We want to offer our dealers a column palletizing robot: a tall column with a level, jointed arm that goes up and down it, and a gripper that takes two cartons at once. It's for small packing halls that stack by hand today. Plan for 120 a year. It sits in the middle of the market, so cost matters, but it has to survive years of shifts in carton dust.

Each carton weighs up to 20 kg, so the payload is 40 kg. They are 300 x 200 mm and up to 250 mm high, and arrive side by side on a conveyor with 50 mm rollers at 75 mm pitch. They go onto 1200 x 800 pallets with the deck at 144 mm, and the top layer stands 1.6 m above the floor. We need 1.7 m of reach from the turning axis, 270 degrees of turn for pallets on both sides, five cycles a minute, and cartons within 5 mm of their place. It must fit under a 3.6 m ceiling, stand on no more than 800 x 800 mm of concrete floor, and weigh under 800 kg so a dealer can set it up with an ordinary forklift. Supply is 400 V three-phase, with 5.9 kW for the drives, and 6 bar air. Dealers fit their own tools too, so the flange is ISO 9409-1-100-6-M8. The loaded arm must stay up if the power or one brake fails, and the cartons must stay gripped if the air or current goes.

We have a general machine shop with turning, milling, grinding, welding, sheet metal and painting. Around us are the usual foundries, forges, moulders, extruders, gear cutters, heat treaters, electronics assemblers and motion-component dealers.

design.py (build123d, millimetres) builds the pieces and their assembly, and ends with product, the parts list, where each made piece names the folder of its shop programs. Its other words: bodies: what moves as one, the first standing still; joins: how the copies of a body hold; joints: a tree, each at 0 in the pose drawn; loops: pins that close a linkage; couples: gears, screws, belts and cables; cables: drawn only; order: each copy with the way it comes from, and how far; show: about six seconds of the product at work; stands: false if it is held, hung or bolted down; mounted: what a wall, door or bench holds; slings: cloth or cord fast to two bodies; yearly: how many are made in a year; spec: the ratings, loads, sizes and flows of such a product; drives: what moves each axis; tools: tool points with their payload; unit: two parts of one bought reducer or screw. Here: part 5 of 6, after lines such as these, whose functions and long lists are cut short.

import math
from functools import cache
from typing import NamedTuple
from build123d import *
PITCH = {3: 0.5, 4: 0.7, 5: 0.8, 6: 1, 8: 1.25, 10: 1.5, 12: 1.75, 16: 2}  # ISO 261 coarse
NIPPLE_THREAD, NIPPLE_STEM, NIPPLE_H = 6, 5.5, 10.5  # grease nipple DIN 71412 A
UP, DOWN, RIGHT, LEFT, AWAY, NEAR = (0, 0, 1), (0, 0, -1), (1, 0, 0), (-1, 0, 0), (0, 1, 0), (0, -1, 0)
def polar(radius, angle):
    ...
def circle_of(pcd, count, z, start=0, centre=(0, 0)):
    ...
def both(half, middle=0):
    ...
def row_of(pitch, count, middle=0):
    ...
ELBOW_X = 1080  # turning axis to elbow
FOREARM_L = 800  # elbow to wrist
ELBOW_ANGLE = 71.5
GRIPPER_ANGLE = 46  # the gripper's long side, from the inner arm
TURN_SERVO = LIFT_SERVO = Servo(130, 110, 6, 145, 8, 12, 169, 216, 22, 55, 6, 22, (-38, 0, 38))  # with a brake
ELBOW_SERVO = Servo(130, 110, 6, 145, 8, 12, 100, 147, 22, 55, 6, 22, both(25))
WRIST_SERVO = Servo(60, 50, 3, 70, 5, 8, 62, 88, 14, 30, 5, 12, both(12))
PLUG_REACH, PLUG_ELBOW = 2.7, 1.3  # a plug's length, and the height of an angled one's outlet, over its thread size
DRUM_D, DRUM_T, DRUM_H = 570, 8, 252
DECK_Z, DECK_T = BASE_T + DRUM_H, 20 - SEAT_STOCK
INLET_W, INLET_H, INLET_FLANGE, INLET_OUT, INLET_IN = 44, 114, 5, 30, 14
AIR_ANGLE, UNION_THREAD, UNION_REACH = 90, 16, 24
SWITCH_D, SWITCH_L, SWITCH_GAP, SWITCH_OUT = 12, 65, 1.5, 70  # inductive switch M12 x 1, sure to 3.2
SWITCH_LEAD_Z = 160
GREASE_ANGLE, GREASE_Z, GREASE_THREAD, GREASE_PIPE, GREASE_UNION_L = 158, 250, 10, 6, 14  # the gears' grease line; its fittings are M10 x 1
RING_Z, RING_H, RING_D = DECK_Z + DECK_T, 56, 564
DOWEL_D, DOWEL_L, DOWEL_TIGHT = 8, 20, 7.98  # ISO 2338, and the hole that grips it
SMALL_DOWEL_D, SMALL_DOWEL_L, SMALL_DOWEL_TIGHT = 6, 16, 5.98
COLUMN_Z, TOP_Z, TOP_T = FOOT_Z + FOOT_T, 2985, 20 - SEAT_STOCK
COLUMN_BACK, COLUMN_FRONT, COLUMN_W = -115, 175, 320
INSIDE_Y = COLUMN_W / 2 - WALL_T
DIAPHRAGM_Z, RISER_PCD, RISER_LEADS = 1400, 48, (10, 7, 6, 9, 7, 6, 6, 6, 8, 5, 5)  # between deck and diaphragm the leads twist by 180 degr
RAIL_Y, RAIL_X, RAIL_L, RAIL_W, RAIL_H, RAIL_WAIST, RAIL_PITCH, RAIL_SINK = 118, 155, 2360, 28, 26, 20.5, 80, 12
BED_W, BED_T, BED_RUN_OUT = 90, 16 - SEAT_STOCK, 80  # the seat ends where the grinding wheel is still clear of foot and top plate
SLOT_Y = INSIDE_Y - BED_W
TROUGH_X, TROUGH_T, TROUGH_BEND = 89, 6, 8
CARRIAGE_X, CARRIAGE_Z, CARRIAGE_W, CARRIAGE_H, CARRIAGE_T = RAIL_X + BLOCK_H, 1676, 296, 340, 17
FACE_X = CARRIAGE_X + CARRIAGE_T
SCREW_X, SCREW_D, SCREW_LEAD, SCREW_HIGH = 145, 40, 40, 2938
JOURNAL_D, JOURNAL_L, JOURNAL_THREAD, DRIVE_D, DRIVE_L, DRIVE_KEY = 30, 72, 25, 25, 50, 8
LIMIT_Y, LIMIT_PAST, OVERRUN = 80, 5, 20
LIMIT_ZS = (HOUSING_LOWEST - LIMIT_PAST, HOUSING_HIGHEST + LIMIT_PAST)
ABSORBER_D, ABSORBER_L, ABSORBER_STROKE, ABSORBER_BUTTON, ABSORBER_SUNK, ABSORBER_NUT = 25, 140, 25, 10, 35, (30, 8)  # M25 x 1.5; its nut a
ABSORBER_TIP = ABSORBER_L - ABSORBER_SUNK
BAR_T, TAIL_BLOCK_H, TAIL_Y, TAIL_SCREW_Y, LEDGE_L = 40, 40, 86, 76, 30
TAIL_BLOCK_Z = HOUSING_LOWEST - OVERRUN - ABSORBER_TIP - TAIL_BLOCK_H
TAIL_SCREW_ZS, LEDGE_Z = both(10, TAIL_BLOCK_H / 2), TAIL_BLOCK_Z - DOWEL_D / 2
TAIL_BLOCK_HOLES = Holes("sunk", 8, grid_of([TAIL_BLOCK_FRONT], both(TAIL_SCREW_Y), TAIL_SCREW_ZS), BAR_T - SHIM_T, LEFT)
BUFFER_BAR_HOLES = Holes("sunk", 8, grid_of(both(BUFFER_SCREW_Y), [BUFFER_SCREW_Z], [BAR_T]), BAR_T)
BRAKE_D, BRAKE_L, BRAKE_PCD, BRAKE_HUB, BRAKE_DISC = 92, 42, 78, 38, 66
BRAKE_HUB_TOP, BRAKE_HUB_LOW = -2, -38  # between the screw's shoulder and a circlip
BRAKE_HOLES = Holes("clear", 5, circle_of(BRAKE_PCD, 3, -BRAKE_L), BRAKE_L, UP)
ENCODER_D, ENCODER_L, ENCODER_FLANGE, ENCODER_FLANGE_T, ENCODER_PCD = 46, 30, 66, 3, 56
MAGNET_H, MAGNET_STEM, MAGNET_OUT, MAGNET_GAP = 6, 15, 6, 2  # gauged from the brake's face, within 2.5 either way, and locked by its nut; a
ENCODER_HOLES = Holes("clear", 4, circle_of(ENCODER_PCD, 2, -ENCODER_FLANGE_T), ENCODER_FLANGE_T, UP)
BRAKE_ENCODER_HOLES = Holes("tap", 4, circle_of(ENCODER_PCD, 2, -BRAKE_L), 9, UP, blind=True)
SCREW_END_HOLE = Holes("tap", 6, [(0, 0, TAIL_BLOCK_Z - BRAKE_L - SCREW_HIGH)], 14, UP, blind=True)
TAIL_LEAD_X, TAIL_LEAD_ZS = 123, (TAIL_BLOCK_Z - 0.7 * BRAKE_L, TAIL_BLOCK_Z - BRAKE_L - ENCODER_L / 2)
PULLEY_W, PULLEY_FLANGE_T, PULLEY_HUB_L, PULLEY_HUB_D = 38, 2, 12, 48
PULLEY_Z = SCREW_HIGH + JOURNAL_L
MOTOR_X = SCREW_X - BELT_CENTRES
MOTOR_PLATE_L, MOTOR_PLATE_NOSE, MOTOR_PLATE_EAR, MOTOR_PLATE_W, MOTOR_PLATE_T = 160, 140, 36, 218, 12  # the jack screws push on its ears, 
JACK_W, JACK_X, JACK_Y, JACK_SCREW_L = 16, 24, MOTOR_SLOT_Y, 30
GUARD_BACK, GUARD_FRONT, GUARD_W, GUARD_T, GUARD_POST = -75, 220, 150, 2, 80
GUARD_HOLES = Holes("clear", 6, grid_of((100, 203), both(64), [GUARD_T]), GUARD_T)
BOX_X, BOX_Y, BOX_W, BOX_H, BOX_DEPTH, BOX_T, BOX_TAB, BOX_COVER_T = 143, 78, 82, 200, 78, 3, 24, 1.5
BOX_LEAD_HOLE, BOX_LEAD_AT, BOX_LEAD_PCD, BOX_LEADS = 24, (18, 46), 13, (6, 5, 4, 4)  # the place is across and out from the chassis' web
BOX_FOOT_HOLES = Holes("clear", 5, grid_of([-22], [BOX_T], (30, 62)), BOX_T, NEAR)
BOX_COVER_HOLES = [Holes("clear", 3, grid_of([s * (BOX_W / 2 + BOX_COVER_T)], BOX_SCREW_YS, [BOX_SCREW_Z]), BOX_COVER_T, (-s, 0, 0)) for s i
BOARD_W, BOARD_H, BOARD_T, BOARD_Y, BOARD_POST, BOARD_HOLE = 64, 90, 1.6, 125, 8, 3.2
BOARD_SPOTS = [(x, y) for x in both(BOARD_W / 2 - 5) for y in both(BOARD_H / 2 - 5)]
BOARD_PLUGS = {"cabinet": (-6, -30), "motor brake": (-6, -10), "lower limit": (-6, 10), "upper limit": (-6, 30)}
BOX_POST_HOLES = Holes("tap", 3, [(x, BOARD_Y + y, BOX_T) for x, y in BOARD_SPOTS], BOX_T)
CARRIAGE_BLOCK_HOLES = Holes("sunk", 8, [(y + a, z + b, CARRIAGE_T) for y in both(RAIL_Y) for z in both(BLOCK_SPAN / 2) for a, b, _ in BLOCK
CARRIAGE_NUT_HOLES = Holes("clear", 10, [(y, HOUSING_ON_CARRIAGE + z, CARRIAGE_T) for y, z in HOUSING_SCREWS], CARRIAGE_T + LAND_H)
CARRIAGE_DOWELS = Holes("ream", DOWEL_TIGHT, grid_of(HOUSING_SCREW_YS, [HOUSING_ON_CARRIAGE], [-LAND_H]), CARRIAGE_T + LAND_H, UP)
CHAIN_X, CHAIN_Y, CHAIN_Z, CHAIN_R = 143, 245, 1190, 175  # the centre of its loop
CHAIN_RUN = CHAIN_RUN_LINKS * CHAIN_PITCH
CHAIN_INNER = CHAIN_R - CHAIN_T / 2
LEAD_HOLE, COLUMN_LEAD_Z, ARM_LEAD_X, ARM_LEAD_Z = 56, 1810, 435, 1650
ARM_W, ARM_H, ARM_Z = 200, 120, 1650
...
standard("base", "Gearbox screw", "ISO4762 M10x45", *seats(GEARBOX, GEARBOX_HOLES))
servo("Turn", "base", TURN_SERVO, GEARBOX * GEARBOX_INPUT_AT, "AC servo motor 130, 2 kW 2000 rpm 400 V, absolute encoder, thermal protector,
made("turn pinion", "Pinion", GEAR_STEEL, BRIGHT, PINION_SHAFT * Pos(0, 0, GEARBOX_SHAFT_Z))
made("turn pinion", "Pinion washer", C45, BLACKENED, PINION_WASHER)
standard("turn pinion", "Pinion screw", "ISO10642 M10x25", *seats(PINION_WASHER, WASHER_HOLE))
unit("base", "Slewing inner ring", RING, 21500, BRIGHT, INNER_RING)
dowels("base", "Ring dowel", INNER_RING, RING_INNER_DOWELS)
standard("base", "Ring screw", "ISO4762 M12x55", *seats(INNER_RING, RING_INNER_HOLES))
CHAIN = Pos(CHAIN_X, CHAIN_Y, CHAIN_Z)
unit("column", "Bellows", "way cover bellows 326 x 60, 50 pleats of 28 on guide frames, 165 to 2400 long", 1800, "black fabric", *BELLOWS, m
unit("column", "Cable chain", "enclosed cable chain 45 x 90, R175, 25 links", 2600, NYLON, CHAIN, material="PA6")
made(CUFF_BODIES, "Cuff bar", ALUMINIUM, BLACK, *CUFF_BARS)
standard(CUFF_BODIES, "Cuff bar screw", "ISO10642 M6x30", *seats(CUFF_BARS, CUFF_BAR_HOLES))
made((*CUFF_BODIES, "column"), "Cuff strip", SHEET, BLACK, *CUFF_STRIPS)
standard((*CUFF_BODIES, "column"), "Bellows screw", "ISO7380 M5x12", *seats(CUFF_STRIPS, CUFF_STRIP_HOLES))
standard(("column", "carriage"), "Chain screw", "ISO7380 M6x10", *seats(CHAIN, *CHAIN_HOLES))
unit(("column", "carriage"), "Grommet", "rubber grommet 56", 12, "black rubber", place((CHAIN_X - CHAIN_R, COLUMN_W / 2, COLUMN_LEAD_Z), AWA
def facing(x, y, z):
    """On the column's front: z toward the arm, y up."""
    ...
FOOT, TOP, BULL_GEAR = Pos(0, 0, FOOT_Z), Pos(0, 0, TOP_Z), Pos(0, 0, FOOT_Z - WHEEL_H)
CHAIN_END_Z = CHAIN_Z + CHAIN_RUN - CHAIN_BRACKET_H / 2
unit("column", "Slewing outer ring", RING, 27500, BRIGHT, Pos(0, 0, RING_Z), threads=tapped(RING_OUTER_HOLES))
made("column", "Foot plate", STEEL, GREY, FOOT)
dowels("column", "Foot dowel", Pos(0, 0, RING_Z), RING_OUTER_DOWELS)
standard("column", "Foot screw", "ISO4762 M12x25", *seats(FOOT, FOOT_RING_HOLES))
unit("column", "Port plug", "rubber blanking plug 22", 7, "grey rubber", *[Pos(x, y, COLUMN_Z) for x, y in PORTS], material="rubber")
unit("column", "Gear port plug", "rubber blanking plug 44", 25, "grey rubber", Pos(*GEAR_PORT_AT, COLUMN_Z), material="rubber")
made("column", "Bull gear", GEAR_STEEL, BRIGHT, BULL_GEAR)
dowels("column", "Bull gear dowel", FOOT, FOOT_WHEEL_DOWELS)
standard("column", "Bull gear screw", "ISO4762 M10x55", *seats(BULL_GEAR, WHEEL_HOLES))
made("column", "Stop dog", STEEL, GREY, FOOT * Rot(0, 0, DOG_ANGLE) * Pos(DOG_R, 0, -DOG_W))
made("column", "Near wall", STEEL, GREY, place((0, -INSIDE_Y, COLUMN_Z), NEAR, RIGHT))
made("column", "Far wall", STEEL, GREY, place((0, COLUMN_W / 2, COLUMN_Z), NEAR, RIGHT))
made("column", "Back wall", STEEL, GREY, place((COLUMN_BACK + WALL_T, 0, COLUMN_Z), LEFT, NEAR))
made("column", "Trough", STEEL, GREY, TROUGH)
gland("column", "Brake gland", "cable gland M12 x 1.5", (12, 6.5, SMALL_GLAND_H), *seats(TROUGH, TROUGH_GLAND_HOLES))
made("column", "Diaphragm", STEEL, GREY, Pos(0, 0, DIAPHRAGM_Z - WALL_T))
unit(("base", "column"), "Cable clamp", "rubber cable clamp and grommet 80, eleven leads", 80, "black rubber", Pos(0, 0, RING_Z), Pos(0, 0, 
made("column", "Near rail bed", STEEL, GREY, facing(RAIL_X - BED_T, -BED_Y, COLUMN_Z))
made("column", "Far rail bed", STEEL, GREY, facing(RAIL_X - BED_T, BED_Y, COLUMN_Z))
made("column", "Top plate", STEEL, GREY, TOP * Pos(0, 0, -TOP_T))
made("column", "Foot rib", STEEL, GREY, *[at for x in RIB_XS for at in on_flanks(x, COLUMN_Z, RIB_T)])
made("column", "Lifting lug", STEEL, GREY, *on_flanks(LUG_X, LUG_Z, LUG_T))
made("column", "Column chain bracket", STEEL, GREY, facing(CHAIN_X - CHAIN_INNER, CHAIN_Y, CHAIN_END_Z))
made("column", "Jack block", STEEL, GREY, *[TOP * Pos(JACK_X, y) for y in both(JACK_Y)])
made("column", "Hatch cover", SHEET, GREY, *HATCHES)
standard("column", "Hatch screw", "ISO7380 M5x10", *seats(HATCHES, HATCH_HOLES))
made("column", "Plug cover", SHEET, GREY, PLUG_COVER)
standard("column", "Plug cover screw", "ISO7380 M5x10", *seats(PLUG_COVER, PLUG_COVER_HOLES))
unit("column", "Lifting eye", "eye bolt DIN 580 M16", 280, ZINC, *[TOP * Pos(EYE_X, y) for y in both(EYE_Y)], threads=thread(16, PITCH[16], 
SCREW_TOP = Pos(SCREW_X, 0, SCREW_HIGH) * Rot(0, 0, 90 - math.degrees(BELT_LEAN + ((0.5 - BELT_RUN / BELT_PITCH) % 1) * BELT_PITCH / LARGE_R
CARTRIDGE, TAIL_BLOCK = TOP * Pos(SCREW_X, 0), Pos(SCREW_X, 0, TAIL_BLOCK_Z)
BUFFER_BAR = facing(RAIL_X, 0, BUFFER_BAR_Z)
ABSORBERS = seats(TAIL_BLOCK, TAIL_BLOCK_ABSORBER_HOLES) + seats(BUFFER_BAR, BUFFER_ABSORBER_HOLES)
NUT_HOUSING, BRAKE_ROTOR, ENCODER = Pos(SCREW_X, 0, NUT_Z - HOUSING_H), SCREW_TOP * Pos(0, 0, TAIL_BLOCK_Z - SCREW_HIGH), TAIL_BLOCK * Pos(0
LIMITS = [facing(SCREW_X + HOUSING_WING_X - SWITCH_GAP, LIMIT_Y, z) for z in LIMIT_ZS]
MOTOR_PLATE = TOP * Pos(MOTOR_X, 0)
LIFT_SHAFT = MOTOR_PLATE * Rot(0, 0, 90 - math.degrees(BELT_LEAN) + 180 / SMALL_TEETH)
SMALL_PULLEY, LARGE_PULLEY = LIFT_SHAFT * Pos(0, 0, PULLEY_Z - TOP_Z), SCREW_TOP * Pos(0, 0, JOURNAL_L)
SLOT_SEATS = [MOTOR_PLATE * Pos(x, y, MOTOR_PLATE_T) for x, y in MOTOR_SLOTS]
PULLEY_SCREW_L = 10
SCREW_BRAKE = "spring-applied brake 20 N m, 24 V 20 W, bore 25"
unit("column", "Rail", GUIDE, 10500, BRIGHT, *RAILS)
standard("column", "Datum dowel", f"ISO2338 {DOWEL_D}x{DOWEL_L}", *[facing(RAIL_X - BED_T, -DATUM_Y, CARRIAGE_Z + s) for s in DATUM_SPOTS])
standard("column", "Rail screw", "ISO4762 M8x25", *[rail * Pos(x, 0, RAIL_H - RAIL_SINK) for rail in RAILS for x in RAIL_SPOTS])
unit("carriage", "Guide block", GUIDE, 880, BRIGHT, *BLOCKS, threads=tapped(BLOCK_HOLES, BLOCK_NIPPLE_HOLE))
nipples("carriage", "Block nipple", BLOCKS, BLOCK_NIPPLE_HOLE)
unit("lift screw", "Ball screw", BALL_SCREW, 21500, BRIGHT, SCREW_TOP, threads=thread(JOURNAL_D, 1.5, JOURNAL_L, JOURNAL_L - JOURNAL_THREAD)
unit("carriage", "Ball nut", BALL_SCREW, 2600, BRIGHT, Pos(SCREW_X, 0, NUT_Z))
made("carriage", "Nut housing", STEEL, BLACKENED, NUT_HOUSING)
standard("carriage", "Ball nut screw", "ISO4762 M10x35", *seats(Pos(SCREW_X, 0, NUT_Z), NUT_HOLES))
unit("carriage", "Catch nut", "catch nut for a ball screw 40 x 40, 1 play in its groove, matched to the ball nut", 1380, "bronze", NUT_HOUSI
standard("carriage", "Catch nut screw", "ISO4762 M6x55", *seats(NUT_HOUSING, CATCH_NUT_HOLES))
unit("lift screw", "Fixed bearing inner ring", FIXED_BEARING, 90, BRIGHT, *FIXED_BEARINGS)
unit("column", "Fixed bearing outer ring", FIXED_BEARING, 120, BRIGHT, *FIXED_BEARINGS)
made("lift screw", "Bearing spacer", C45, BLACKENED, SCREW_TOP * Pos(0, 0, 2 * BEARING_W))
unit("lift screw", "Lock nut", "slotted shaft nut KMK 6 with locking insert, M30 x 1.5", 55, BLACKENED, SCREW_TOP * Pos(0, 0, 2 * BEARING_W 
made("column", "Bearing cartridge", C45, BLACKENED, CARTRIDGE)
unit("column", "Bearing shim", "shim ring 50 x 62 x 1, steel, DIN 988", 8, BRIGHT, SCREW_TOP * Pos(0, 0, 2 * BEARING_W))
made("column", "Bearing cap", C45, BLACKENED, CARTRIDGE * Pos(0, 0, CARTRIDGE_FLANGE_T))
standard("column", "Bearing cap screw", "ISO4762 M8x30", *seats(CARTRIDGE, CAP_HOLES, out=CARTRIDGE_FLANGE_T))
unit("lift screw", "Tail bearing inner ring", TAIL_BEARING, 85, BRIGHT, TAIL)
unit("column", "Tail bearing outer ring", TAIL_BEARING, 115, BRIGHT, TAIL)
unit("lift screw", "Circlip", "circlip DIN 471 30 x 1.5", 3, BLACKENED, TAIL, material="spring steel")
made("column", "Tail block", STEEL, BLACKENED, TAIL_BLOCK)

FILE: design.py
standard("column", "Tail block screw", "ISO4762 M8x45", *seats(TAIL_BLOCK, TAIL_BLOCK_HOLES))
made("column", "Tail shim", STAINLESS, "stainless steel", *[facing(RAIL_X, y, TAIL_BLOCK_Z) for y in both(TAIL_SCREW_Y)])
standard("column", "Ledge dowel", f"ISO2338 {DOWEL_D}x{LEDGE_L}", *[facing(RAIL_X - BED_T, y, LEDGE_Z) for y in both(TAIL_SCREW_Y)])
unit("column", "Screw brake", SCREW_BRAKE, 1400, BLACKENED, TAIL_BLOCK, threads=tapped(BRAKE_ENCODER_HOLES))
unit("lift screw", "Screw brake rotor", SCREW_BRAKE, 200, BRIGHT, BRAKE_ROTOR)
standard("column", "Screw brake screw", "ISO4762 M5x50", *seats(TAIL_BLOCK, BRAKE_HOLES))
unit("lift screw", "Brake circlip", "circlip DIN 471 25 x 1.2", 2, BLACKENED, BRAKE_ROTOR * Pos(0, 0, BRAKE_HUB_LOW), material="spring steel")
unit("lift screw", "Encoder magnet", "magnet screw M6 for an on-axis encoder", 8, ZINC, *seats(SCREW_TOP, SCREW_END_HOLE, out=MAGNET_OUT), threads=thread(6, PITCH[6], 0, -MAGNET_STEM))
standard("lift screw", "Magnet nut", "ISO4035 M6", *seats(SCREW_TOP, SCREW_END_HOLE))
unit("column", "Screw encoder", "magnetic on-axis encoder, reads across 0.5 to 3, 5 V 50 mA", 80, ANODISED, ENCODER, material="aluminium")
standard("column", "Screw encoder screw", "ISO4762 M4x10", *seats(ENCODER, ENCODER_HOLES))
made("column", "Buffer bar", STEEL, BLACKENED, BUFFER_BAR)
standard("column", "Buffer bar screw", "ISO4762 M8x45", *seats(BUFFER_BAR, BUFFER_BAR_HOLES))

unit("column", "Lift buffer", "hydraulic shock absorber M25 x 1.5, 136 J in 25", 310, BLACKENED, *ABSORBERS, threads=thread(ABSORBER_D, 1.5, ABSORBER_TIP - ABSORBER_BUTTON - ABSORBER_STROKE, -ABSORBER_SUNK))
unit("column", "Lift buffer nut", "lock nut M25 x 1.5", 18, BLACKENED, *ABSORBERS, threads=thread(ABSORBER_D, 1.5, 0, ABSORBER_NUT[1], False))
unit("column", "Limit switch", SWITCH.format("normally closed"), 30, "chrome", *LIMITS, material="brass", threads=SWITCH_THREAD)  # 24 V means clear: a blown fuse or a broken core stops the lift
standard("column", "Limit switch nut", "ISO4035 M12x1", *[facing(RAIL_X - BED_T, LIMIT_Y, z) * FLIPPED for z in LIMIT_ZS])
made("column", "Motor plate", STEEL, BLACKENED, MOTOR_PLATE)
standard("column", "Motor plate washer", "ISO7089 M10", *SLOT_SEATS)
standard("column", "Motor plate screw", "ISO4762 M10x30", *[at * Pos(0, 0, 2) for at in SLOT_SEATS])
standard("column", "Jack screw", "ISO4026 M6x30", *[MOTOR_PLATE * facing(MOTOR_PLATE_EAR + JACK_SCREW_L, y, MOTOR_PLATE_T / 2) for y in both(JACK_Y)])
servo("Lift", "column", LIFT_SERVO, MOTOR_PLATE * Rot(0, 0, 90), "AC servo motor 130, 2 kW 2000 rpm 400 V, absolute encoder, thermal protector, brake 24 V 20 W", 10500, "ISO4762 M8x25")
AT["Lift rotor"] = [LIFT_SHAFT]  # its key meets the pulley's keyway
unit("lift rotor", "Small pulley", "timing pulley HTD 24-8M-30", 750, BLACKENED, SMALL_PULLEY, threads=tapped(SMALL_SET_HOLE))
unit("lift screw", "Large pulley", "timing pulley HTD 48-8M-30, one flange", 2900, BLACKENED, LARGE_PULLEY, threads=tapped(LARGE_SET_HOLE))
standard(("lift rotor", "lift screw"), "Pulley screw", "ISO4026 M6x10", *[seats(at, hole, out=PULLEY_SCREW_L + (bore - 0.02 - PULLEY_HUB_D) / 2)[0] for at, hole, bore in ((SMALL_PULLEY, SMALL_SET_HOLE, LIFT_SERVO.shaft), (LARGE_PULLEY, LARGE_SET_HOLE, DRIVE_D))])
unit("column", "Belt", "timing belt HTD 640-8M-30", 110, "black rubber", Pos(MOTOR_X, 0, PULLEY_Z + PULLEY_W / 2), material="rubber")

# ---------------------------------------------------------------- head
GUARD, BOX = TOP * Pos(0, 0, GUARD_POST), place((BOX_X, BOX_Y, TOP_Z), AWAY, LEFT)
BOARD, BOX_CLAMP = BOX * Pos(0, BOARD_Y, BOX_T + BOARD_POST), Pos(BOX_X - BOX_LEAD_AT[0], BOX_Y + BOX_LEAD_AT[1], TOP_Z + BOX_T)
GUARD_STANDOFF, BOARD_STANDOFF = (6, 10, GUARD_POST, 10), (3, 5.5, BOARD_POST, 3)  # thread, across flats, length, stud


def standoff_threads(m, across, length, stud):
    return thread(m, PITCH[m], 0, -stud) + thread(m, PITCH[m], length, length - 2 * m, False)


unit("column", "Guard standoff", "hexagon standoff M6 x 80", 52, ZINC, *seats(TOP, GUARD_HOLES, out=-GUARD_T), threads=standoff_threads(*GUARD_STANDOFF))
made("column", "Belt guard", SHEET, DARK, GUARD)
standard("column", "Guard screw", "ISO7380 M6x10", *seats(GUARD, GUARD_HOLES))
made("column", "Box chassis", SHEET, DARK, BOX)
standard("column", "Box foot screw", "ISO7380 M5x12", *seats(BOX, BOX_FOOT_HOLES))
unit("column", "Box cable clamp", "rubber cable clamp and grommet 24, four leads", 8, "black rubber", BOX_CLAMP, material="rubber")
unit("column", "Board standoff", "hexagon standoff M3 x 8", 2, "brass", *seats(BOX, BOX_POST_HOLES), material="brass", threads=standoff_threads(*BOARD_STANDOFF))
made("column", "Junction board", "FR4", "green plastic", BOARD)
standard("column", "Board screw", "ISO7380 M3x6", *[BOARD * Pos(x, y, BOARD_T) for x, y in BOARD_SPOTS])
made("column", "Box cover", SHEET, GREY, BOX)
standard("column", "Box cover screw", "ISO7380 M3x6", *seats(BOX, *BOX_COVER_HOLES))

# ---------------------------------------------------------------- carriage, inner arm and elbow
CARRIAGE, ARM = facing(CARRIAGE_X, 0, CARRIAGE_Z), Pos(FACE_X, 0, ARM_Z)
POT, RV, ADAPTER, POT_COVER = (Pos(ELBOW_X, 0, z) for z in (POT_Z, RV_Z, RV_Z + RV_FLANGE, POT_Z + POT_H))
MAST = Pos(ELBOW_X, 0, MAST_Z) * Rot(0, 0, MAST_ANGLE) * Pos(MAST_R, 0)
CONDUIT_EYE = MAST * Pos(-MAST_EYE, 0, MAST_H) * FLIPPED
FOREARM = Pos(ELBOW_X, 0) * Rot(0, 0, ELBOW_ANGLE)
RV_NAME = "cycloidal reducer 40E, 121:1, with main bearings"
WEDGE = Pos(ELBOW_X, 0, ARM_Z - ARM_H / 2 - WEDGE_T) * Rot(0, 0, WEDGE_ANGLE) * Pos(WEDGE_R, 0)
ELBOW_PADS = [WEDGE * flank for flank in WEDGE_FLANKS]
CONDUIT_FITTING = (25, CONDUIT_D - 4, GLAND_H)

made("carriage", "Carriage plate", STEEL, TURQUOISE, CARRIAGE)
dowels("carriage", "Nut housing dowel", CARRIAGE, CARRIAGE_DOWELS)
standard("carriage", "Guide block screw", "ISO4762 M8x16", *seats(CARRIAGE, CARRIAGE_BLOCK_HOLES))
standard("carriage", "Nut housing screw", "ISO4762 M10x35", *seats(CARRIAGE, CARRIAGE_NUT_HOLES))
made("carriage", "Arm tube", STEEL, TURQUOISE, ARM)
made("carriage", "Arm rib", STEEL, TURQUOISE, *[ARM * place((0, y + ARM_RIB_T / 2, ARM_H / 2), NEAR, RIGHT) for y in both(ARM_RIB_Y)])
made("carriage", "Arm chain bracket", STEEL, TURQUOISE, facing(CHAIN_X + CHAIN_INNER, CHAIN_Y, CHAIN_END_Z) * FLIPPED)
made("carriage", "Elbow pot", STEEL, TURQUOISE, POT)
made("carriage", "Elbow wedge", STEEL, TURQUOISE, WEDGE)
unit("carriage", "Elbow pad", "polyurethane buffer block 70 x 20 x 40, 95 Shore A", 60, "black rubber", *ELBOW_PADS, material="rubber")
standard("carriage", "Elbow pad screw", "ISO4762 M5x25", *seats(ELBOW_PADS, ELBOW_PAD_HOLES))
unit("carriage", "Elbow reducer", RV_NAME, 3600, BRIGHT, RV)
unit("forearm", "Elbow reducer carrier", RV_NAME, 5300, BRIGHT, FOREARM * Pos(0, 0, RV_Z), threads=tapped(RV_OUT_HOLES))
unit("elbow rotor", "Elbow reducer input", RV_NAME, 400, BRIGHT, RV * RV_INPUT_AT)
standard("carriage", "Adapter O-ring", "ORING 156x2.5", RV * Pos(0, 0, O_RING_Z))
made("carriage", "Motor adapter", ALUMINIUM, ANODISED, ADAPTER)
standard("carriage", "Motor O-ring", "ORING 110x2", ADAPTER * Pos(0, 0, ADAPTER_H - MOTOR_RING_DEPTH / 2))
unit("carriage", "Relief valve", "grease relief valve M6 on an extension of 34", 16, ZINC, *seats(ADAPTER, ADAPTER_RELIEF_HOLES[1]), threads=thread(NIPPLE_THREAD, PITCH[NIPPLE_THREAD], 0, -NIPPLE_STEM))
standard("carriage", "Elbow reducer screw", "ISO4762 M8x55", *seats(ADAPTER, ADAPTER_HOLES))
made("carriage", "Elbow cover", SHEET, TURQUOISE, POT_COVER)
standard("carriage", "Elbow cover screw", "ISO7380 M4x10", *seats(POT_COVER, ELBOW_COVER_HOLES))
servo("Elbow", "carriage", ELBOW_SERVO, RV * RV_INPUT_AT, "AC servo motor 130, 1.5 kW 3000 rpm 400 V, absolute encoder, thermal protector, oil seal", 5500, "ISO4762 M8x25")
gland("carriage", "Elbow gland", "split cable gland M32 x 1.5", (32, 9.5, GLAND_H), *seats(ARM, ARM_GLAND_HOLES))
made("carriage", "Conduit bracket", STEEL, ZINC, MAST)
standard("carriage", "Conduit bracket screw", "ISO7380 M6x16", *seats(MAST, MAST_HOLES))
unit("carriage", "Conduit eye", "long-shank eye bolt M10 x 50", 130, ZINC, CONDUIT_EYE, threads=thread(10, PITCH[10], 0, -EYE_BOLTS[10][3]))
standard("carriage", "Conduit eye nut", "ISO4032 M10", MAST * Pos(-MAST_EYE, 0, MAST_H + MAST_T))

# ---------------------------------------------------------------- forearm and wrist
HUB, FOREARM_TUBE, WRIST = FOREARM * Pos(0, 0, HUB_Z), FOREARM * Pos(0, 0, FOREARM_Z), FOREARM * Pos(FOREARM_L, 0)
HUB_COVER, PLANET, WRIST_COVER = HUB * Pos(0, 0, -COVER_T), WRIST * Pos(0, 0, PLANET_Z), WRIST * Pos(0, 0, WRIST_POT_Z + WRIST_POT_H)
GRIPPER = WRIST * Rot(0, 0, GRIPPER_ANGLE - ELBOW_ANGLE)
FLANGE, WRIST_HUB = GRIPPER * Pos(0, 0, FLANGE_Z), GRIPPER * Pos(0, 0, WRIST_HUB_Z)
WRIST_ADAPTER, ROLLER = WRIST * Pos(0, 0, ROLLER_Z + ROLLER_W), WRIST * Pos(0, 0, ROLLER_Z)
HAND_COVERS = [ARM * ARM_HAND_HOLE, *[FOREARM_TUBE * at for at in FOREARM_HAND_HOLES]]
PLANET_NAME, ROLLER_NAME = "planetary reducer 90, 50:1, keyed shaft 22", "crossed roller bearing RU85, 55 x 120 x 15, sealed"
DIAMOND_PIN = "diamond locating pin DIN 6321 C 8 x 10, hardened"
HUB_SET_SCREW_L = 25

made("forearm", "Forearm hub", STEEL, TURQUOISE, HUB)
unit("forearm", "Hub dowel", DIAMOND_PIN, 4.4, BRIGHT, HUB * Pos(HUB_DOWEL.at[0]) * Rot(0, 0, RV_DOWEL_ANGLE + 90))
standard("forearm", "Hub O-ring", "ORING 112x2.5", HUB * Pos(0, 0, HUB_H - HUB_RING_DEPTH / 2))
nipples("forearm", "Hub nipple", HUB, HUB_GREASE_HOLES[1])
standard("forearm", "Hub screw", "ISO4762 M12x80", *seats(HUB, HUB_HOLES))
made("forearm", "Hub cover", SHEET, TURQUOISE, HUB_COVER)
standard("forearm", "Hub cover screw", "ISO7380 M4x10", *seats(HUB_COVER, HUB_COVER_HOLES))
made("forearm", "Forearm tube", STEEL, TURQUOISE, FOREARM_TUBE)
made("forearm", "Wrist pot", STEEL, TURQUOISE, WRIST * Pos(0, 0, WRIST_POT_Z))
made("forearm", "Elbow dog", STEEL, TURQUOISE, FOREARM_TUBE * Pos(0, 0, FOREARM_W / 2))
made(("carriage", "forearm", "forearm"), "Hand hole cover", SHEET, TURQUOISE, *HAND_COVERS)
standard(("carriage", "forearm", "forearm"), "Hand hole screw", "ISO7380 M5x8", *seats(HAND_COVERS, HAND_COVER_HOLES))
gland(("carriage", "forearm"), "Conduit fitting", "split swivelling conduit fitting 21, M25 x 1.5", CONDUIT_FITTING, *seats(ARM, ARM_CONDUIT_HOLE), *seats(FOREARM_TUBE, FOREARM_CONDUIT_HOLE))
gland("forearm", "Wrist gland", "split cable gland M20 x 1.5", (20, 6.5, SMALL_GLAND_H), *seats(FOREARM_TUBE, FOREARM_GLAND_HOLES))
gland("forearm", "Air gland", "cable gland M16 x 1.5", (16, 8.5, SMALL_GLAND_H), *seats(FOREARM_TUBE, FOREARM_AIR_HOLE))
unit("forearm", "Wrist reducer", PLANET_NAME, 2100, ANODISED, PLANET, threads=tapped(PLANET_HOLES, PLANET_MOTOR_HOLES))
unit("gripper", "Wrist reducer output", PLANET_NAME, 1000, BRIGHT, GRIPPER * Pos(0, 0, PLANET_Z))
unit("wrist rotor", "Wrist reducer input", PLANET_NAME, 100, BRIGHT, PLANET * PLANET_INPUT_AT)
made("forearm", "Wrist adapter", C45, BLACKENED, WRIST_ADAPTER)
standard("forearm", "Wrist reducer screw", "ISO4762 M6x20", *seats(WRIST_ADAPTER, WRIST_ADAPTER_PLANET_HOLES))
unit("forearm", "Wrist bearing outer ring", ROLLER_NAME, 620, BRIGHT, ROLLER)
unit("gripper", "Wrist bearing inner ring", ROLLER_NAME, 380, BRIGHT, GRIPPER * Pos(0, 0, ROLLER_Z), threads=tapped(ROLLER_INNER_HOLES))
standard("forearm", "Wrist bearing screw", "ISO4762 M5x35", *seats(ROLLER, ROLLER_OUTER_HOLES))
made("gripper", "Wrist hub", C45, ZINC, WRIST_HUB)
standard("gripper", "Wrist hub screw", "ISO4762 M5x20", *seats(WRIST_HUB, WRIST_HUB_HOLES))
standard("gripper", "Wrist key screw", "ISO4026 M6x25", *seats(WRIST_HUB, WRIST_HUB_SET_HOLE, out=HUB_SET_SCREW_L + (PLANET_SHAFT - WRIST_HUB_D) / 2 + 0.4 * PLANET_KEY))
made("forearm", "Wrist cover", SHEET, TURQUOISE, WRIST_COVER)
standard("forearm", "Wrist cover screw", "ISO7380 M4x10", *seats(WRIST_COVER, WRIST_COVER_HOLES))
servo("Wrist", "forearm", WRIST_SERVO, PLANET * PLANET_INPUT_AT, "AC servo motor 60, 400 W 3000 rpm 400 V, absolute encoder, thermal protector", 1300, "ISO4762 M5x16")
made("gripper", "Tool flange", C45, ZINC, FLANGE)
standard("gripper", "Tool flange screw", "ISO4762 M6x30", *seats(FLANGE, FLANGE_OUT_HOLES))


# ---------------------------------------------------------------- gripper
def upright(x, y):
    """On the gripper's plates: z out of the jaws, y up from the jaw cylinders' axes."""
    return GRIPPER * place((x, y, ROD_Z), NEAR, RIGHT)


def on_jaws(*places):
    """The same places on both jaws, given in the gripper's axes from a jaw's middle."""
    return [GRIPPER * Pos(x, 0) * at for x in both(JAW_X) for at in places]


SIDES = ("left", "right")
JAWS, FINGERS, BARRELS, RODS = ([f"{side} {body}" for side in SIDES] for body in ("jaw", "fingers", "finger barrel", "finger rod"))
SPINE, ISLAND = GRIPPER * Pos(0, 0, SPINE_Z), FLANGE * Pos(ISLAND_X, 0)
GUIDE_BAR, FAR_BEAM = upright(0, GUIDE_Y), upright(0, FAR_Y + FAR_BEAM_T)
FAR_PLATES, JAW_BARRELS, JAW_PLATES, JAW_HEADS = ([upright(x, y) for x in both(JAW_X)] for y in (FAR_Y, GUIDE_Y, JAW_Y, JAW_Y - JAW_T))

REAR_BAR = upright(0, REAR_BAR_Y) * Rot(0, 180, 0)
BUSHES = [bar * Pos(x, 0, t) for bar, t in ((GUIDE_BAR, GUIDE_BAR_T), (REAR_BAR, REAR_BAR_T)) for x in BUSH_XS]
PHOTOCELL = JAW_HEADS[0] * place((-JAW_W / 2, 0, (HEAD_T - BOSS_H) / 2), LEFT, UP)
OPEN = facing(0, SHAFT_Y, SHAFT_Z) * Rot(0, 0, -FINGER_SWING)
FINGER_PLACES = [OPEN * Pos(0, 0, z - FINGER_T / 2) for z in row_of(FINGER_PITCH, 3)]
STRUT_WAY = (0, PIN_Y - PIVOT_Y, PIN_Z - PIVOT_Z)
PIVOT, FORK = place((0, PIVOT_Y, PIVOT_Z), STRUT_WAY, RIGHT), place((0, PIN_Y, PIN_Z), STRUT_WAY, RIGHT)
FINGER_BARRELS = on_jaws(PIVOT * Pos(0, 0, FINGER_CYLINDER.pivot))
SIDE_BARS, INPUT_BOX = [SPINE * Pos(x, 0, -SIDE_BAR_W) for x in both(SIDE_BAR_X)], SPINE * place((INPUT_BOX_X, SPINE_W / 2, SPINE_T / 2), AWAY, LEFT)
JAW_GAP, SET_SCREW_L = FAR_Y - JAW_T - JAW_Y - 2 * FACING_T, 16
JAW_REEDS = [at * Pos(0, 0, JAW_CYLINDER.magnet(JAW_CYLINDER.stroke - shut)) * Rot(0, 0, turn) for at in JAW_BARRELS for shut, turn in ((0, 90), (JAW_GAP - CARTON_W, 0))]  # open, clamped
FINGER_REEDS = [at * Pos(0, 0, FINGER_CYLINDER.magnet(out)) * Rot(0, 0, turn) for at, turn in zip(FINGER_BARRELS, both(90)) for out in (0, FINGER_CYLINDER.stroke)]  # out, in
JAW_CYLINDER_NAME, FINGER_CYLINDER_NAME = "round air cylinder 32 x 100, nose M30 x 1.5, magnetic", "air cylinder ISO 6432 20 x 40, magnetic"
FACING = "#8e9295 rubber"


def cylinder(name, barrel_bodies, rod_bodies, size, sold_as, grams, barrels, drawn_out):
    threads = tapped(cylinder_ports(size)) + thread(size.nose, 1.5, size.nose_l, 0) * (size is JAW_CYLINDER)
    unit(barrel_bodies, name, sold_as, 0.7 * grams, "stainless steel", *barrels, material="aluminium", threads=threads)
    unit(rod_bodies, f"{name} rod", sold_as, 0.3 * grams, "chrome", *[at * Pos(0, 0, drawn_out) for at in barrels], threads=thread(size.rod_thread, 1.25, size.rod_out + size.thread_l, size.rod_out))


def fittings(bodies, name, size, barrels, inlets):
    places = [at * place(port, AWAY, inlet) for (at, port), inlet in zip([(at, port) for at in barrels for port in cylinder_ports(size).at], inlets)]
    unit(bodies, name, "push-in flow control elbow 6, G1/8", 16, "white plastic", *places, material="brass", threads=thread(PORT_THREAD, PORT_PITCH, 0, -5))


def pivot_pin(bodies, name, at, width):
    unit(bodies, name, f"shoulder screw ISO 7379 8 x {width}", 7 + 0.4 * width, BLACKENED, *on_jaws(at * place((width / 2, 0, 0), RIGHT)), threads=thread(PIN_THREAD, PITCH[PIN_THREAD], -width, -width - PIN_THREAD_L))
    standard(bodies, f"{name} nut", "ISO7040 M6", *on_jaws(at * place((-width / 2, 0, 0), LEFT)))


made("gripper", "Gripper spine", ALUMINIUM, BLACK, SPINE)
unit("gripper", "Spine dowel", DIAMOND_PIN, 4.4, BRIGHT, *[SPINE * Pos(p) for p in SPINE_HOLES[0].at])
standard("gripper", "Spine screw", "ISO4762 M8x40", *[at * FLIPPED for at in seats(SPINE, SPINE_FLANGE_HOLES, out=-SPINE_T)])
dowels("gripper", "Bar dowel", SPINE, SPINE_BAR_DOWELS, SMALL_DOWEL_L)
made("gripper", "Side bar", ALUMINIUM, ANODISED, *SIDE_BARS)
dowels("gripper", "Guide bar dowel", SIDE_BARS, SIDE_BAR_END_DOWEL, SMALL_DOWEL_L)
standard("gripper", "Side bar screw", "ISO4762 M8x55", *seats(SPINE, SPINE_BAR_HOLES))
made("gripper", "Guide bar", ALUMINIUM, BLACK, GUIDE_BAR)
standard("gripper", "Guide bar screw", "ISO4762 M6x30", *seats(GUIDE_BAR, GUIDE_BAR_FRAME_HOLES))
made("gripper", "Rear guide bar", ALUMINIUM, BLACK, REAR_BAR)
standard("gripper", "Rear guide bar screw", "ISO4762 M6x35", *seats(SPINE, SPINE_REAR_HOLES))
made("gripper", "Far beam", ALUMINIUM, BLACK, FAR_BEAM)
standard("gripper", "Far beam screw", "ISO4762 M6x40", *seats(FAR_BEAM, FAR_BEAM_FRAME_HOLES))
made("gripper", "Far plate", ALUMINIUM, ANODISED, *FAR_PLATES)
made("gripper", "Far facing", "rubber", FACING, *[at * Pos(0, 0, JAW_T) for at in FAR_PLATES])
standard("gripper", "Far plate screw", "ISO7380 M6x25", *seats(FAR_PLATES, FAR_PLATE_HOLES))
unit("gripper", "Linear bush", "flanged linear ball bush LMF 16", 120, BRIGHT, *BUSHES)
standard("gripper", "Linear bush screw", "ISO4762 M4x16", *seats(BUSHES, BUSH_HOLES))
cylinder("Jaw cylinder", "gripper", JAWS, JAW_CYLINDER, JAW_CYLINDER_NAME, 520, JAW_BARRELS, JAW_CYLINDER.stroke)
unit("gripper", "Cylinder nut", "cylinder nut M30 x 1.5", 28, ZINC, *[at * Pos(0, 0, GUIDE_BAR_T) for at in JAW_BARRELS], threads=thread(JAW_CYLINDER.nose, 1.5, 0, CYLINDER_NUT[1], False))
fittings("gripper", "Jaw fitting", JAW_CYLINDER, JAW_BARRELS, (DOWN, UP, DOWN, UP))
unit("gripper", "Reed switch", "reed switch 24 V on a spring clip for a 32 cylinder", 12, NYLON, *JAW_REEDS, material="PA6")
unit("gripper", "Valve island", "valve island, four bistable 5/2 valves 24 V 1 W, check valve, silencers, ten inputs", 380, "#d8dadc plastic", ISLAND, material="aluminium", threads=tapped(ISLAND_GAUGE_PORT))  # the jaws stay shut when current or air fails
unit("gripper", "Pressure switch", "pressure switch M5, 24 V, closes above 5.5 bar", 25, "brass", *seats(ISLAND, ISLAND_GAUGE_PORT), material="brass", threads=thread(5, PITCH[5], 0, -PRESSURE_SWITCH_STEM))
unit("gripper", "Input box", "sensor distributor, eight sockets M8, 24 V", 110, NYLON, INPUT_BOX, material="PA6")
standard("gripper", "Input box screw", "ISO4762 M4x12", *seats(INPUT_BOX, INPUT_BOX_HOLES))
standard("gripper", "Valve island screw", "ISO4762 M4x16", *seats(ISLAND, ISLAND_HOLES))
made(JAWS, "Jaw plate", ALUMINIUM, ANODISED, *JAW_PLATES)
made(JAWS, "Jaw facing", "rubber", FACING, *[at * Pos(0, 0, -FACING_T) for at in JAW_PLATES])
made(JAWS, "Jaw head", ALUMINIUM, ANODISED, *JAW_HEADS)
standard(JAWS, "Jaw head screw", "ISO4762 M5x30", *seats(JAW_HEADS, HEAD_PLATE_HOLES))
unit(JAWS[0], "Photocell", "photocell with background suppression 12 x 20 x 32, PNP, 24 V 20 mA", 20, "#a01428 plastic", PHOTOCELL, material="ABS")
standard(JAWS[0], "Photocell screw", "ISO4762 M3x20", *seats(PHOTOCELL, PHOTOCELL_HOLES))
made(JAWS, "Guide rod", "hardened shaft steel", "chrome", *[at * Pos(x, 0, HEAD_T - GUIDE_L) for at in JAW_HEADS for x in both(GUIDE_X)])
standard(JAWS, "Guide rod screw", "ISO4026 M6x16", *seats(JAW_HEADS, HEAD_SET_HOLES, out=SET_SCREW_L + (GUIDE_D - 0.02 - HEAD_H) / 2))
standard(JAWS, "Inner rod nut", "ISO4035 M10x1.25", *[at * FLIPPED for at in JAW_PLATES])
standard(JAWS, "Outer rod nut", "ISO4035 M10x1.25", *JAW_HEADS)
made(JAWS, "Shaft hanger", ALUMINIUM, ANODISED, *on_jaws(facing(-HANGER_X - HANGER_T, SHAFT_Y, SHAFT_Z), facing(HANGER_X, SHAFT_Y, SHAFT_Z)))
standard(JAWS, "Hanger screw", "ISO10642 M5x25", *seats(JAW_PLATES, JAW_HANGER_HOLES))
unit(JAWS, "Plain bush", "flanged plain bush 12 x 14 x 10", 4, "bronze", *on_jaws(*[place((s * HANGER_X, SHAFT_Y, SHAFT_Z), (-s, 0, 0)) for s in both(1)]), material="bronze")
made(JAWS, "Cylinder clevis", ALUMINIUM, ANODISED, *[at * Pos(0, PIVOT_Z - ROD_Z) for at in JAW_HEADS])
standard(JAWS, "Clevis screw", "ISO10642 M5x20", *seats(JAW_PLATES, JAW_CLEVIS_HOLES))
pivot_pin(JAWS, "Clevis pin", PIVOT, CLEVIS_W)
made(FINGERS, "Finger shaft", STAINLESS, "stainless steel", *on_jaws(OPEN))
made(FINGERS, "Finger", STAINLESS, "stainless steel", *on_jaws(*FINGER_PLACES[::2]))
made(FINGERS, "Lever finger", STAINLESS, "stainless steel", *on_jaws(FINGER_PLACES[1]))
made(FINGERS, "Finger pad", STAINLESS, "stainless steel", *on_jaws(*[at * place((PAD_FROM, -FINGER_DROP, FINGER_T / 2), AWAY, RIGHT) for at in FINGER_PLACES]))
cylinder("Finger cylinder", BARRELS, RODS, FINGER_CYLINDER, FINGER_CYLINDER_NAME, 210, FINGER_BARRELS, 0)
fittings(BARRELS, "Finger fitting", FINGER_CYLINDER, FINGER_BARRELS, (RIGHT, RIGHT, LEFT, LEFT))
unit(BARRELS, "Finger reed switch", "reed switch 24 V on a spring clip for a 20 cylinder", 10, NYLON, *FINGER_REEDS, material="PA6")
unit(RODS, "Rod fork", "rod fork DIN 71752 8 x 16, M8", 40, ZINC, *on_jaws(FORK), threads=thread(FINGER_CYLINDER.rod_thread, 1.25, -FORK_L, -FORK_L / 2, False))
standard(RODS, "Fork nut", "ISO4035 M8", *on_jaws(FORK * Pos(0, 0, -FORK_L) * FLIPPED))
pivot_pin(RODS, "Fork pin", FORK, FORK_W)


# ================================================================ cables and tubes
def via(body, frame, *points):
    """Points of a cable's way, each (point, direction) in that frame."""
    return [[body, spot(frame, point), heading(frame, way)] for point, way in points]


def cable(diameter, *stretches, finish="black rubber"):
    return {"d": diameter, "finish": finish, "through": [point for stretch in stretches for point in stretch]}


def into_plug(body, name, k, size, angled=False):
    end = ((PLUG_REACH * size.socket / 2, 0, PLUG_ELBOW * size.socket), LEFT) if angled else ((0, 0, PLUG_REACH * size.socket), DOWN)
    return via(body, AT[name][k], end)


def from_inlet(inlet, row, across=0):
    return via("base", inlet, ((11 * across, 11 * row, -INLET_IN), DOWN))


def riser(k):
    """Up through deck and gear; the free length between the two clamps takes the twist."""
    x, y, _ = circle_of(RISER_PCD, len(RISER_LEADS), 0)[k]
    return via("base", WORLD, ((x, y, DECK_Z - 10), UP), ((x, y, RING_Z + 5), UP)) + via("column", WORLD, ((x, y, DIAPHRAGM_Z - 20), UP), ((x, y, DIAPHRAGM_Z + 10), UP))

def through_chain(k):
    """Out of the column, side by side through the chain, and into the arm."""
    across, up, y = 12 * (k // 2 - 1), 12 * (k % 2) - 3, 13 * (k - 2.5)
    out_x, in_x = CHAIN_X - CHAIN_R + across, ARM_LEAD_X + across
    loop = [((x, y, z), (-z, 0, x)) for x, z in (polar(CHAIN_R, a) for a in range(180, 361, 30))]
    return (
        via("column", WORLD, ((out_x, 30, COLUMN_LEAD_Z - 150), UP), ((out_x, INSIDE_Y - 10, COLUMN_LEAD_Z + up), AWAY), ((out_x, COLUMN_W / 2 + 8, COLUMN_LEAD_Z + up), AWAY))
        + via("column", CHAIN, ((-CHAIN_R, y, CHAIN_RUN + 10), DOWN), *loop[:3])
        + via("carriage", CHAIN, *loop[4:], ((CHAIN_R, y, CHAIN_RUN), UP), ((CHAIN_R + 55, y / 2 - 25, CHAIN_RUN + 55 + up), (1, -0.5, 0)))
        + via("carriage", WORLD, ((in_x, ARM_W / 2 + 75 - up, ARM_LEAD_Z + 48), DOWN), ((in_x, ARM_W / 2 + 20, ARM_LEAD_Z + up), NEAR), ((in_x, ARM_W / 2 - 20, ARM_LEAD_Z + up), NEAR), ((in_x + 100, -across, ARM_Z - 30 + up), RIGHT))
    )


def up_through(body, name, k):
    """Along the inside of an arm's tube, and out through a gland in its top."""
    at = Pos(AT[name][k].position) * (Rot(0, 0, ELBOW_ANGLE) if body == "forearm" else WORLD)
    return via(body, at, ((-90, 0, -80), RIGHT), ((0, 0, -12), UP), ((0, 0, GLANDS[name][2]), UP))


def conduit_way(a=0, b=0):
    """The arch from the inner arm through its eye to the forearm; a and b lie across it.

    It is 630 long from the eye on. To pass outside the bracket with the elbow on its stop, at a bend radius of 63, takes 580.
    """
    eye, belly = EYE_BOLTS[10][1] / 2 + 1, [((-182, -146, 280), (-0.2, -0.9, -1)), ((-160, -170, 188), (0.65, 0.35, -1)), ((-42, 0, 100), (1, 0.3, -0.8))]
    return (
        via("carriage", ARM * Pos(ARM_CONDUIT_HOLE.at[0]), ((-b, a, GLAND_H), UP), ((72 - b, a - 10, 152 + b), (1, -0.1, 0.8)))
        + via("carriage", CONDUIT_EYE, ((-a, 0, eye - b), NEAR))
        + via("forearm", FOREARM_TUBE * Pos(FOREARM_CONDUIT_HOLE.at[0]), *[((x + b, y + a, z), way) for (x, y, z), way in belly], ((b, a, GLAND_H), DOWN))
    )


def through_conduit(k):
    a, b = polar(4.8, 90 * k)
    return (
        via("carriage", ARM * Pos(ARM_CONDUIT_HOLE.at[0]), ((-90, a, -80), RIGHT), ((-b, a, -12), UP))
        + conduit_way(a, b)
        + via("forearm", FOREARM_TUBE * Pos(FOREARM_CONDUIT_HOLE.at[0]), ((b, a, -12), DOWN), ((90, 3 * a, -80), RIGHT))
    )


def round_the_tip(k):
    """A loose loop from the forearm's top, round its tip and the tool flange, to the valve island."""
    out, x, top = 8 * k, ISLAND_X + ISLAND_STATIONS[-1 - k], WRIST_POT_Z + WRIST_POT_H
    return (
        via("forearm", WRIST, ((-125 - 4 * out, 3 * out - 40, top + 32 + out), (1, -0.3, 0)), ((-40, -50, top + 10 + out), RIGHT), ((20, -58, top + 10 + out), (1, -0.3, 0)), ((67 + out, -75, FOREARM_Z + 10), DOWN))
        + via("gripper", FLANGE, ((90 + out, 10, 22), AWAY), ((20, 66 + out, 24), LEFT), ((x + 40, 70 + out, 22), LEFT), ((x, ISLAND_W / 2, ISLAND_H / 2), NEAR))
    )


def from_board(plug):
    """From a socket of the junction board through the box's clamp down into the column."""
    (x, y), (u, v, _) = BOARD_PLUGS[plug], circle_of(BOX_LEAD_PCD, len(BOX_LEADS), 0)[list(BOARD_PLUGS).index(plug)]
    return via("column", BOARD, ((x, y, BOARD_T + 10), UP)) + via("column", BOX_CLAMP, ((u, v + 4, BOARD_Y + y - 55), DOWN), ((u, v, 10), DOWN), ((u, v, -TOP_T - 20), DOWN))


def backwards(stretch):
    return [[body, point, [-v for v in way]] for body, point, way in stretch[::-1]]


def lift_lead(k):
    return via("column", WORLD, ((MOTOR_X - LIFT_SERVO.sockets[k], 80, TOP_Z - 400), UP)) + into_plug("column", "Lift plug", k, LIFT_SERVO, True)


def tail_lead(k, diameter):
    """From the riser down beside the trough, and through its gland to the brake or the encoder, of that diameter."""
    end = math.sqrt(diameter**2 / 4 - (SCREW_X - TAIL_LEAD_X) ** 2)
    over = via("column", WORLD, ((50 + 10 * k, 95 + 15 * k, DIAPHRAGM_Z + 90 + 15 * k), (1, 0.4, 0)), ((TAIL_LEAD_X - 10, 112 + 22 * k, DIAPHRAGM_Z), DOWN))
    return over + via("column", Pos(TAIL_LEAD_X, 0, TAIL_LEAD_ZS[k]), ((0, 122 + 16 * k, 60), DOWN), ((0, SLOT_Y + TROUGH_T + SMALL_GLAND_H + 4, 0), NEAR), ((0, end, 0), NEAR))


def limit_lead(k, plug):
    return cable(4, from_board(plug), via("column", LIMITS[k], ((36, 170, -SWITCH_L + 20), NEAR), ((14, 40, -SWITCH_L - 26), NEAR), ((0, 0, -SWITCH_L), UP)))


def tube(station, row, body, fitting, *stretches):
    outlet = via("gripper", ISLAND, ((ISLAND_STATIONS[station], -ISLAND_W / 2, ISLAND_ROWS[row]), NEAR))
    return cable(6, outlet, *stretches, via(body, fitting, ((FITTING_REACH, 0, FITTING_H), LEFT)), finish="white plastic")


def jaw_tube(side, port):
    x = both(JAW_X)[side]
    across = [((-30, -74 - 8 * port, FLANGE_Z + 8), RIGHT), ((60, -66 - 8 * port, FLANGE_Z), RIGHT)] * side
    down = [((x + 14, -72, SPINE_Z + 2), DOWN), ((x + 2, REAR_BAR_Y, ROD_Z + JAW_CYLINDER.cap_d / 2 + FITTING_H), AWAY)] if port else [((x - 4, -50, SPINE_Z), DOWN)]
    return tube(3 * side, port, "gripper", AT["Jaw fitting"][2 * side + port], via("gripper", GRIPPER, *across, *down))


def finger_tube(side, port):
    """Over the guide bar, and down between the jaws."""
    x = (-12 - 8 * port, 4 + 8 * port)[side] - 12
    over = via("gripper", GRIPPER, ((x - 45, -130, FLANGE_Z + 14 + 10 * port), (0.7, -1, -0.1)))
    down = via(JAWS[side], GRIPPER, ((x, JAW_Y - 55, ROD_Z - 10), (0, -0.3, -1)))
    return tube(1 + side, port, BARRELS[side], AT["Finger fitting"][2 * side + port], over, down)


def from_reed(body, at, size, *further):
    """Out of a reed switch; further points are measured from the lead's root."""
    return via(body, at * Pos(0, size.tube / 2 + REED_LEAD, -REED_L / 2), ((0, 0, 0), DOWN), *further)


def into_box(k):
    return via("gripper", INPUT_BOX, ((*INPUT_SOCKETS[k], INPUT_BOX_T + INPUT_SOCKET_L), DOWN))


def jaw_reed_lead(k):
    """Rearward through the rear guide bar, past the cylinder's fitting, and under the spine to the lower row of the input box."""
    side, clamped = divmod(k, 2)
    x, socket = both(JAW_X)[side], INPUT_BOX_X - INPUT_SOCKETS[3 - k][0]
    past = [((x + 15, 22, ROD_Z + 26), (0.3, 1, 0.2))] if clamped else [((x - 12, REAR_BAR_Y, ROD_Z + 24), AWAY), ((x - 14, 56, ROD_Z + 28), (0, 1, 0.2))]
    across = [((x + 16 + 30 * clamped, 88 - 12 * clamped, SPINE_Z - 14), RIGHT), ((socket - 40, 96 - 8 * clamped, SPINE_Z - 14), RIGHT)]
    near = [((socket - 4 - 12 * (not clamped), 84, SPINE_Z - 16), (0.8 * (not clamped), 0.3, 1))]
    return cable(3, from_reed("gripper", JAW_REEDS[k], JAW_CYLINDER), via("gripper", GRIPPER, *past, *(near if side else across)), into_box(3 - k))


def finger_reed_lead(k):
    """Up beside the tubes, in a bow that takes the jaw's stroke, and over the spine to the upper row of the input box."""
    side, lower = divmod(k, 2)
    x, socket = both(JAW_X - 58 - 8 * lower)[side], INPUT_BOX_X - INPUT_SOCKETS[7 - k][0]
    up = via(JAWS[side], GRIPPER, ((x, JAW_Y - 52, ROD_Z - 10), UP))
    over = via("gripper", GRIPPER, ((70 + 12 * k, -150, FLANGE_Z + 45), (0.4, 1, -0.1)), ((socket + 24, -20, FLANGE_Z + 19), AWAY), ((socket, 62, FLANGE_Z + 19), AWAY), ((socket, 76, FLANGE_Z + 5), DOWN))
    return cable(3, from_reed(BARRELS[side], FINGER_REEDS[k], FINGER_CYLINDER, ((0, 11, -11), AWAY)), up, over, into_box(7 - k))


def into_island(k):
    return via("gripper", ISLAND, ((-ISLAND_L / 2 - INPUT_SOCKET_L, ISLAND_INPUT_YS[k], ISLAND_H / 2), RIGHT))


# Supply, all from the cabinet, which holds the breakers. Its stop button and the fence's gate act through a safety relay: the drives brake to a halt,
# then their torque is cut and the brakes of turn and lift drop. If the mains fail, the brakes drop and each drive shorts its motor through a resistor.
#   400 V servo drives, through the power inlet: turn 2 kW (6 A, 18 A peak) and lift 2 kW on 4 G 1.5; elbow 1.5 kW (4.2 A, 12 A peak) on 4 G 1; wrist 400 W (1.4 A, 4.2 A peak) on 4 G 0.5
#   5 V 0.2 A for each of the five encoders, from its drive, through the signal inlet on a screened pair lead
#   24 V 4 A: the home switch to a controller input; the junction board, which feeds both limit switches, each normally closed; the valve island (4 x 1 W, with its inputs); and three brakes of 20 W, each through
#     a monitored contactor of its own. The lift's two share no core, lead or connector: the servo's goes by the signal inlet and the junction board, the screw's by the power inlet
#   protective earth to the drum's stud, and in each motor lead to the link that carries the motor
CABLES = [
    cable(10, from_inlet(POWER_INLET, -2), into_plug("base", "Turn plug", 0, TURN_SERVO)),
    cable(7, from_inlet(SIGNAL_INLET, -2), into_plug("base", "Turn plug", 1, TURN_SERVO)),
    cable(5, from_inlet(POWER_INLET, -1), into_plug("base", "Turn plug", 2, TURN_SERVO)),
    cable(GREASE_PIPE, via("base", AT["Gear nipple"][0], ((0, 0, 10 - DRUM_T - GREASE_UNION_L), DOWN), ((0, 0, -40), DOWN), ((0, -32, -130), DOWN)), via("base", NOZZLE, ((0, 0, 24), DOWN), ((0, 0, GREASE_UNION_L - 10), DOWN)), finish="white plastic"),
    cable(4, from_inlet(POWER_INLET, -3), via("base", EARTH_STUD, ((-60, -20, -70), RIGHT), ((0, 50, -35), NEAR)), via("base", EARTH_TAG, ((0, -22, 3), AWAY)), finish="#9acd32 plastic"),
    cable(4, from_inlet(SIGNAL_INLET, -3), via("base", PEDESTAL, ((-225, -20, SWITCH_LEAD_Z - 40), NEAR)), via("base", AT["Home switch gland"][0], ((0, 0, -DRUM_T - 6), UP), ((0, 0, GLAND_H), UP), ((0, 18, SWITCH_OUT - 5), (0, 1, 0.5))), via("base", HOME_SWITCH, ((0, 0, -SWITCH_L), UP))),
    cable(10, from_inlet(POWER_INLET, 0), riser(0), lift_lead(0)),
    cable(7, from_inlet(SIGNAL_INLET, -1), riser(1), lift_lead(1)),
    cable(6, from_inlet(SIGNAL_INLET, 0), riser(2), backwards(from_board("cabinet"))),
    cable(5, from_board("motor brake"), via("column", WORLD, ((100, 125, TOP_Z - 200), DOWN), ((10, 122, TOP_Z - 290), LEFT)), into_plug("column", "Lift plug", 2, LIFT_SERVO, True)),
    cable(5, from_inlet(POWER_INLET, 3), riser(9), tail_lead(0, BRAKE_D)),
    cable(5, from_inlet(SIGNAL_INLET, 3, 1), riser(10), tail_lead(1, ENCODER_D)),
    limit_lead(0, "lower limit"),
    limit_lead(1, "upper limit"),
    cable(9, from_inlet(POWER_INLET, 1), riser(3), through_chain(5), up_through("carriage", "Elbow gland", 0), into_plug("carriage", "Elbow plug", 0, ELBOW_SERVO)),
    cable(7, from_inlet(SIGNAL_INLET, 1), riser(4), through_chain(1), up_through("carriage", "Elbow gland", 1), into_plug("carriage", "Elbow plug", 1, ELBOW_SERVO)),
    cable(6, from_inlet(POWER_INLET, 2), riser(5), through_chain(0), through_conduit(0), up_through("forearm", "Wrist gland", 0), into_plug("forearm", "Wrist plug", 0, WRIST_SERVO)),
    cable(6, from_inlet(SIGNAL_INLET, 2), riser(6), through_chain(2), through_conduit(1), up_through("forearm", "Wrist gland", 1), into_plug("forearm", "Wrist plug", 1, WRIST_SERVO)),
    cable(6, from_inlet(SIGNAL_INLET, 3), riser(7), through_chain(4), through_conduit(2), up_through("forearm", "Wrist gland", 2), round_the_tip(0)),
    cable(8, via("base", AIR_INLET, ((0, 0, UNION_REACH / 2), DOWN), ((0, 0, -DRUM_T - 6), DOWN)), riser(8), through_chain(3), through_conduit(3), up_through("forearm", "Air gland", 0), round_the_tip(1)),
    cable(CONDUIT_D, conduit_way(), finish=NYLON),
    *[jaw_tube(side, port) for side in (0, 1) for port in (0, 1)],
    *[finger_tube(side, port) for side in (0, 1) for port in (0, 1)],
    *[lead(k) for lead in (jaw_reed_lead, finger_reed_lead) for k in range(4)],
    cable(5, via("gripper", INPUT_BOX, ((INPUT_BOX_L / 2 + INPUT_SOCKET_L, 9, INPUT_BOX_T - 6), RIGHT)), via("gripper", GRIPPER, ((50, 54, FLANGE_Z - 7), (-1, 0.9, 0)), ((0, 78, FLANGE_Z - 8), LEFT)),
          via("gripper", ISLAND, ((25, 92, 2), LEFT), ((ISLAND_STATIONS[1], ISLAND_W / 2, ISLAND_H / 2), NEAR))),
    cable(3, via("gripper", AT["Pressure switch"][0], ((0, 0, PRESSURE_SWITCH_L), UP)), via("gripper", ISLAND, ((-48, 78, ISLAND_H / 2), LEFT), ((-72, 40, ISLAND_H / 2), NEAR)), into_island(1)),
    cable(3, via(JAWS[0], PHOTOCELL, ((0, PHOTOCELL_H / 2, PHOTOCELL_T / 2), AWAY)), via("gripper", ISLAND, ((-85, GUIDE_Y, ISLAND_H), AWAY)), into_island(0)),
]


# ================================================================ assembly
def screw(name):
    return make_screw(PIECES[name]["bought"])


if __name__ == "__main__":
    assembly = Compound(children=[
        AT["Base plate"][0] * make_base_plate(),  # Base plate-1
        AT["Drum"][0] * make_drum(),  # Drum-1
        *[at * make_drum_cover() for at in AT["Drum cover"]],  # Drum cover
        *[at * screw("Drum cover screw") for at in AT["Drum cover screw"]],  # Drum cover screw
        *[at * make_base_gusset() for at in AT["Base gusset"]],  # Base gusset
        AT["Deck"][0] * make_deck(),  # Deck-1
        AT["Stop shelf"][0] * make_stop_shelf(),  # Stop shelf-1
        AT["Stop bar"][0] * make_stop_bar(),  # Stop bar-1
        AT["Switch bracket"][0] * make_switch_bracket(),  # Switch bracket-1
        *[at * make_anchor() for at in AT["Anchor"]],  # Anchor
        *[at * make_damper() for at in AT["Turn buffer"]],  # Turn buffer
        *[at * screw("Switch bracket screw") for at in AT["Switch bracket screw"]],  # Switch bracket screw
        AT["Home switch"][0] * make_proximity_switch(),  # Home switch-1
        *[at * make_nut(12, 18, 6) for at in AT["Home switch nut"]],  # Home switch nut
        AT["Home switch gland"][0] * make_gland(*GLANDS["Home switch gland"]),  # Home switch gland-1
        AT["Power inlet"][0] * make_inlet(),  # Power inlet-1
        AT["Signal inlet"][0] * make_inlet(),  # Signal inlet-1
        *[at * screw("Inlet screw") for at in AT["Inlet screw"]],  # Inlet screw
        AT["Air inlet"][0] * make_gland(*GLANDS["Air inlet"]),  # Air inlet-1
        AT["Earth screw"][0] * screw("Earth screw"),  # Earth screw-1
        AT["Earth tag"][0] * make_earth_tag(),  # Earth tag-1
        AT["Earth washer"][0] * make_washer(6.4, 11, 0.7),  # Earth washer-1
        AT["Earth nut"][0] * make_nut(6, 10, 5.2),  # Earth nut-1
        AT["Gear nipple"][0] * make_bulkhead_nipple(),  # Gear nipple-1
        AT["Gear nozzle"][0] * make_grease_nozzle(),  # Gear nozzle-1
        AT["Gearbox eccentric"][0] * make_gearbox_eccentric(),  # Gearbox eccentric-1
        AT["Turn gearbox"][0] * make_gearbox_case(),  # Turn gearbox-1
        AT["Turn gearbox output"][0] * make_gearbox_output(),  # Turn gearbox output-1
        AT["Turn gearbox input"][0] * make_gearbox_input(),  # Turn gearbox input-1
        *[at * screw("Gearbox screw") for at in AT["Gearbox screw"]],  # Gearbox screw
        AT["Turn servo"][0] * make_servo_case(TURN_SERVO),  # Turn servo-1
        AT["Turn rotor"][0] * make_servo_rotor(TURN_SERVO),  # Turn rotor-1
        *[at * screw("Turn servo screw") for at in AT["Turn servo screw"]],  # Turn servo screw
        *[at * make_servo_plug(TURN_SERVO.socket) for at in AT["Turn plug"]],  # Turn plug
        AT["Pinion"][0] * make_pinion(),  # Pinion-1
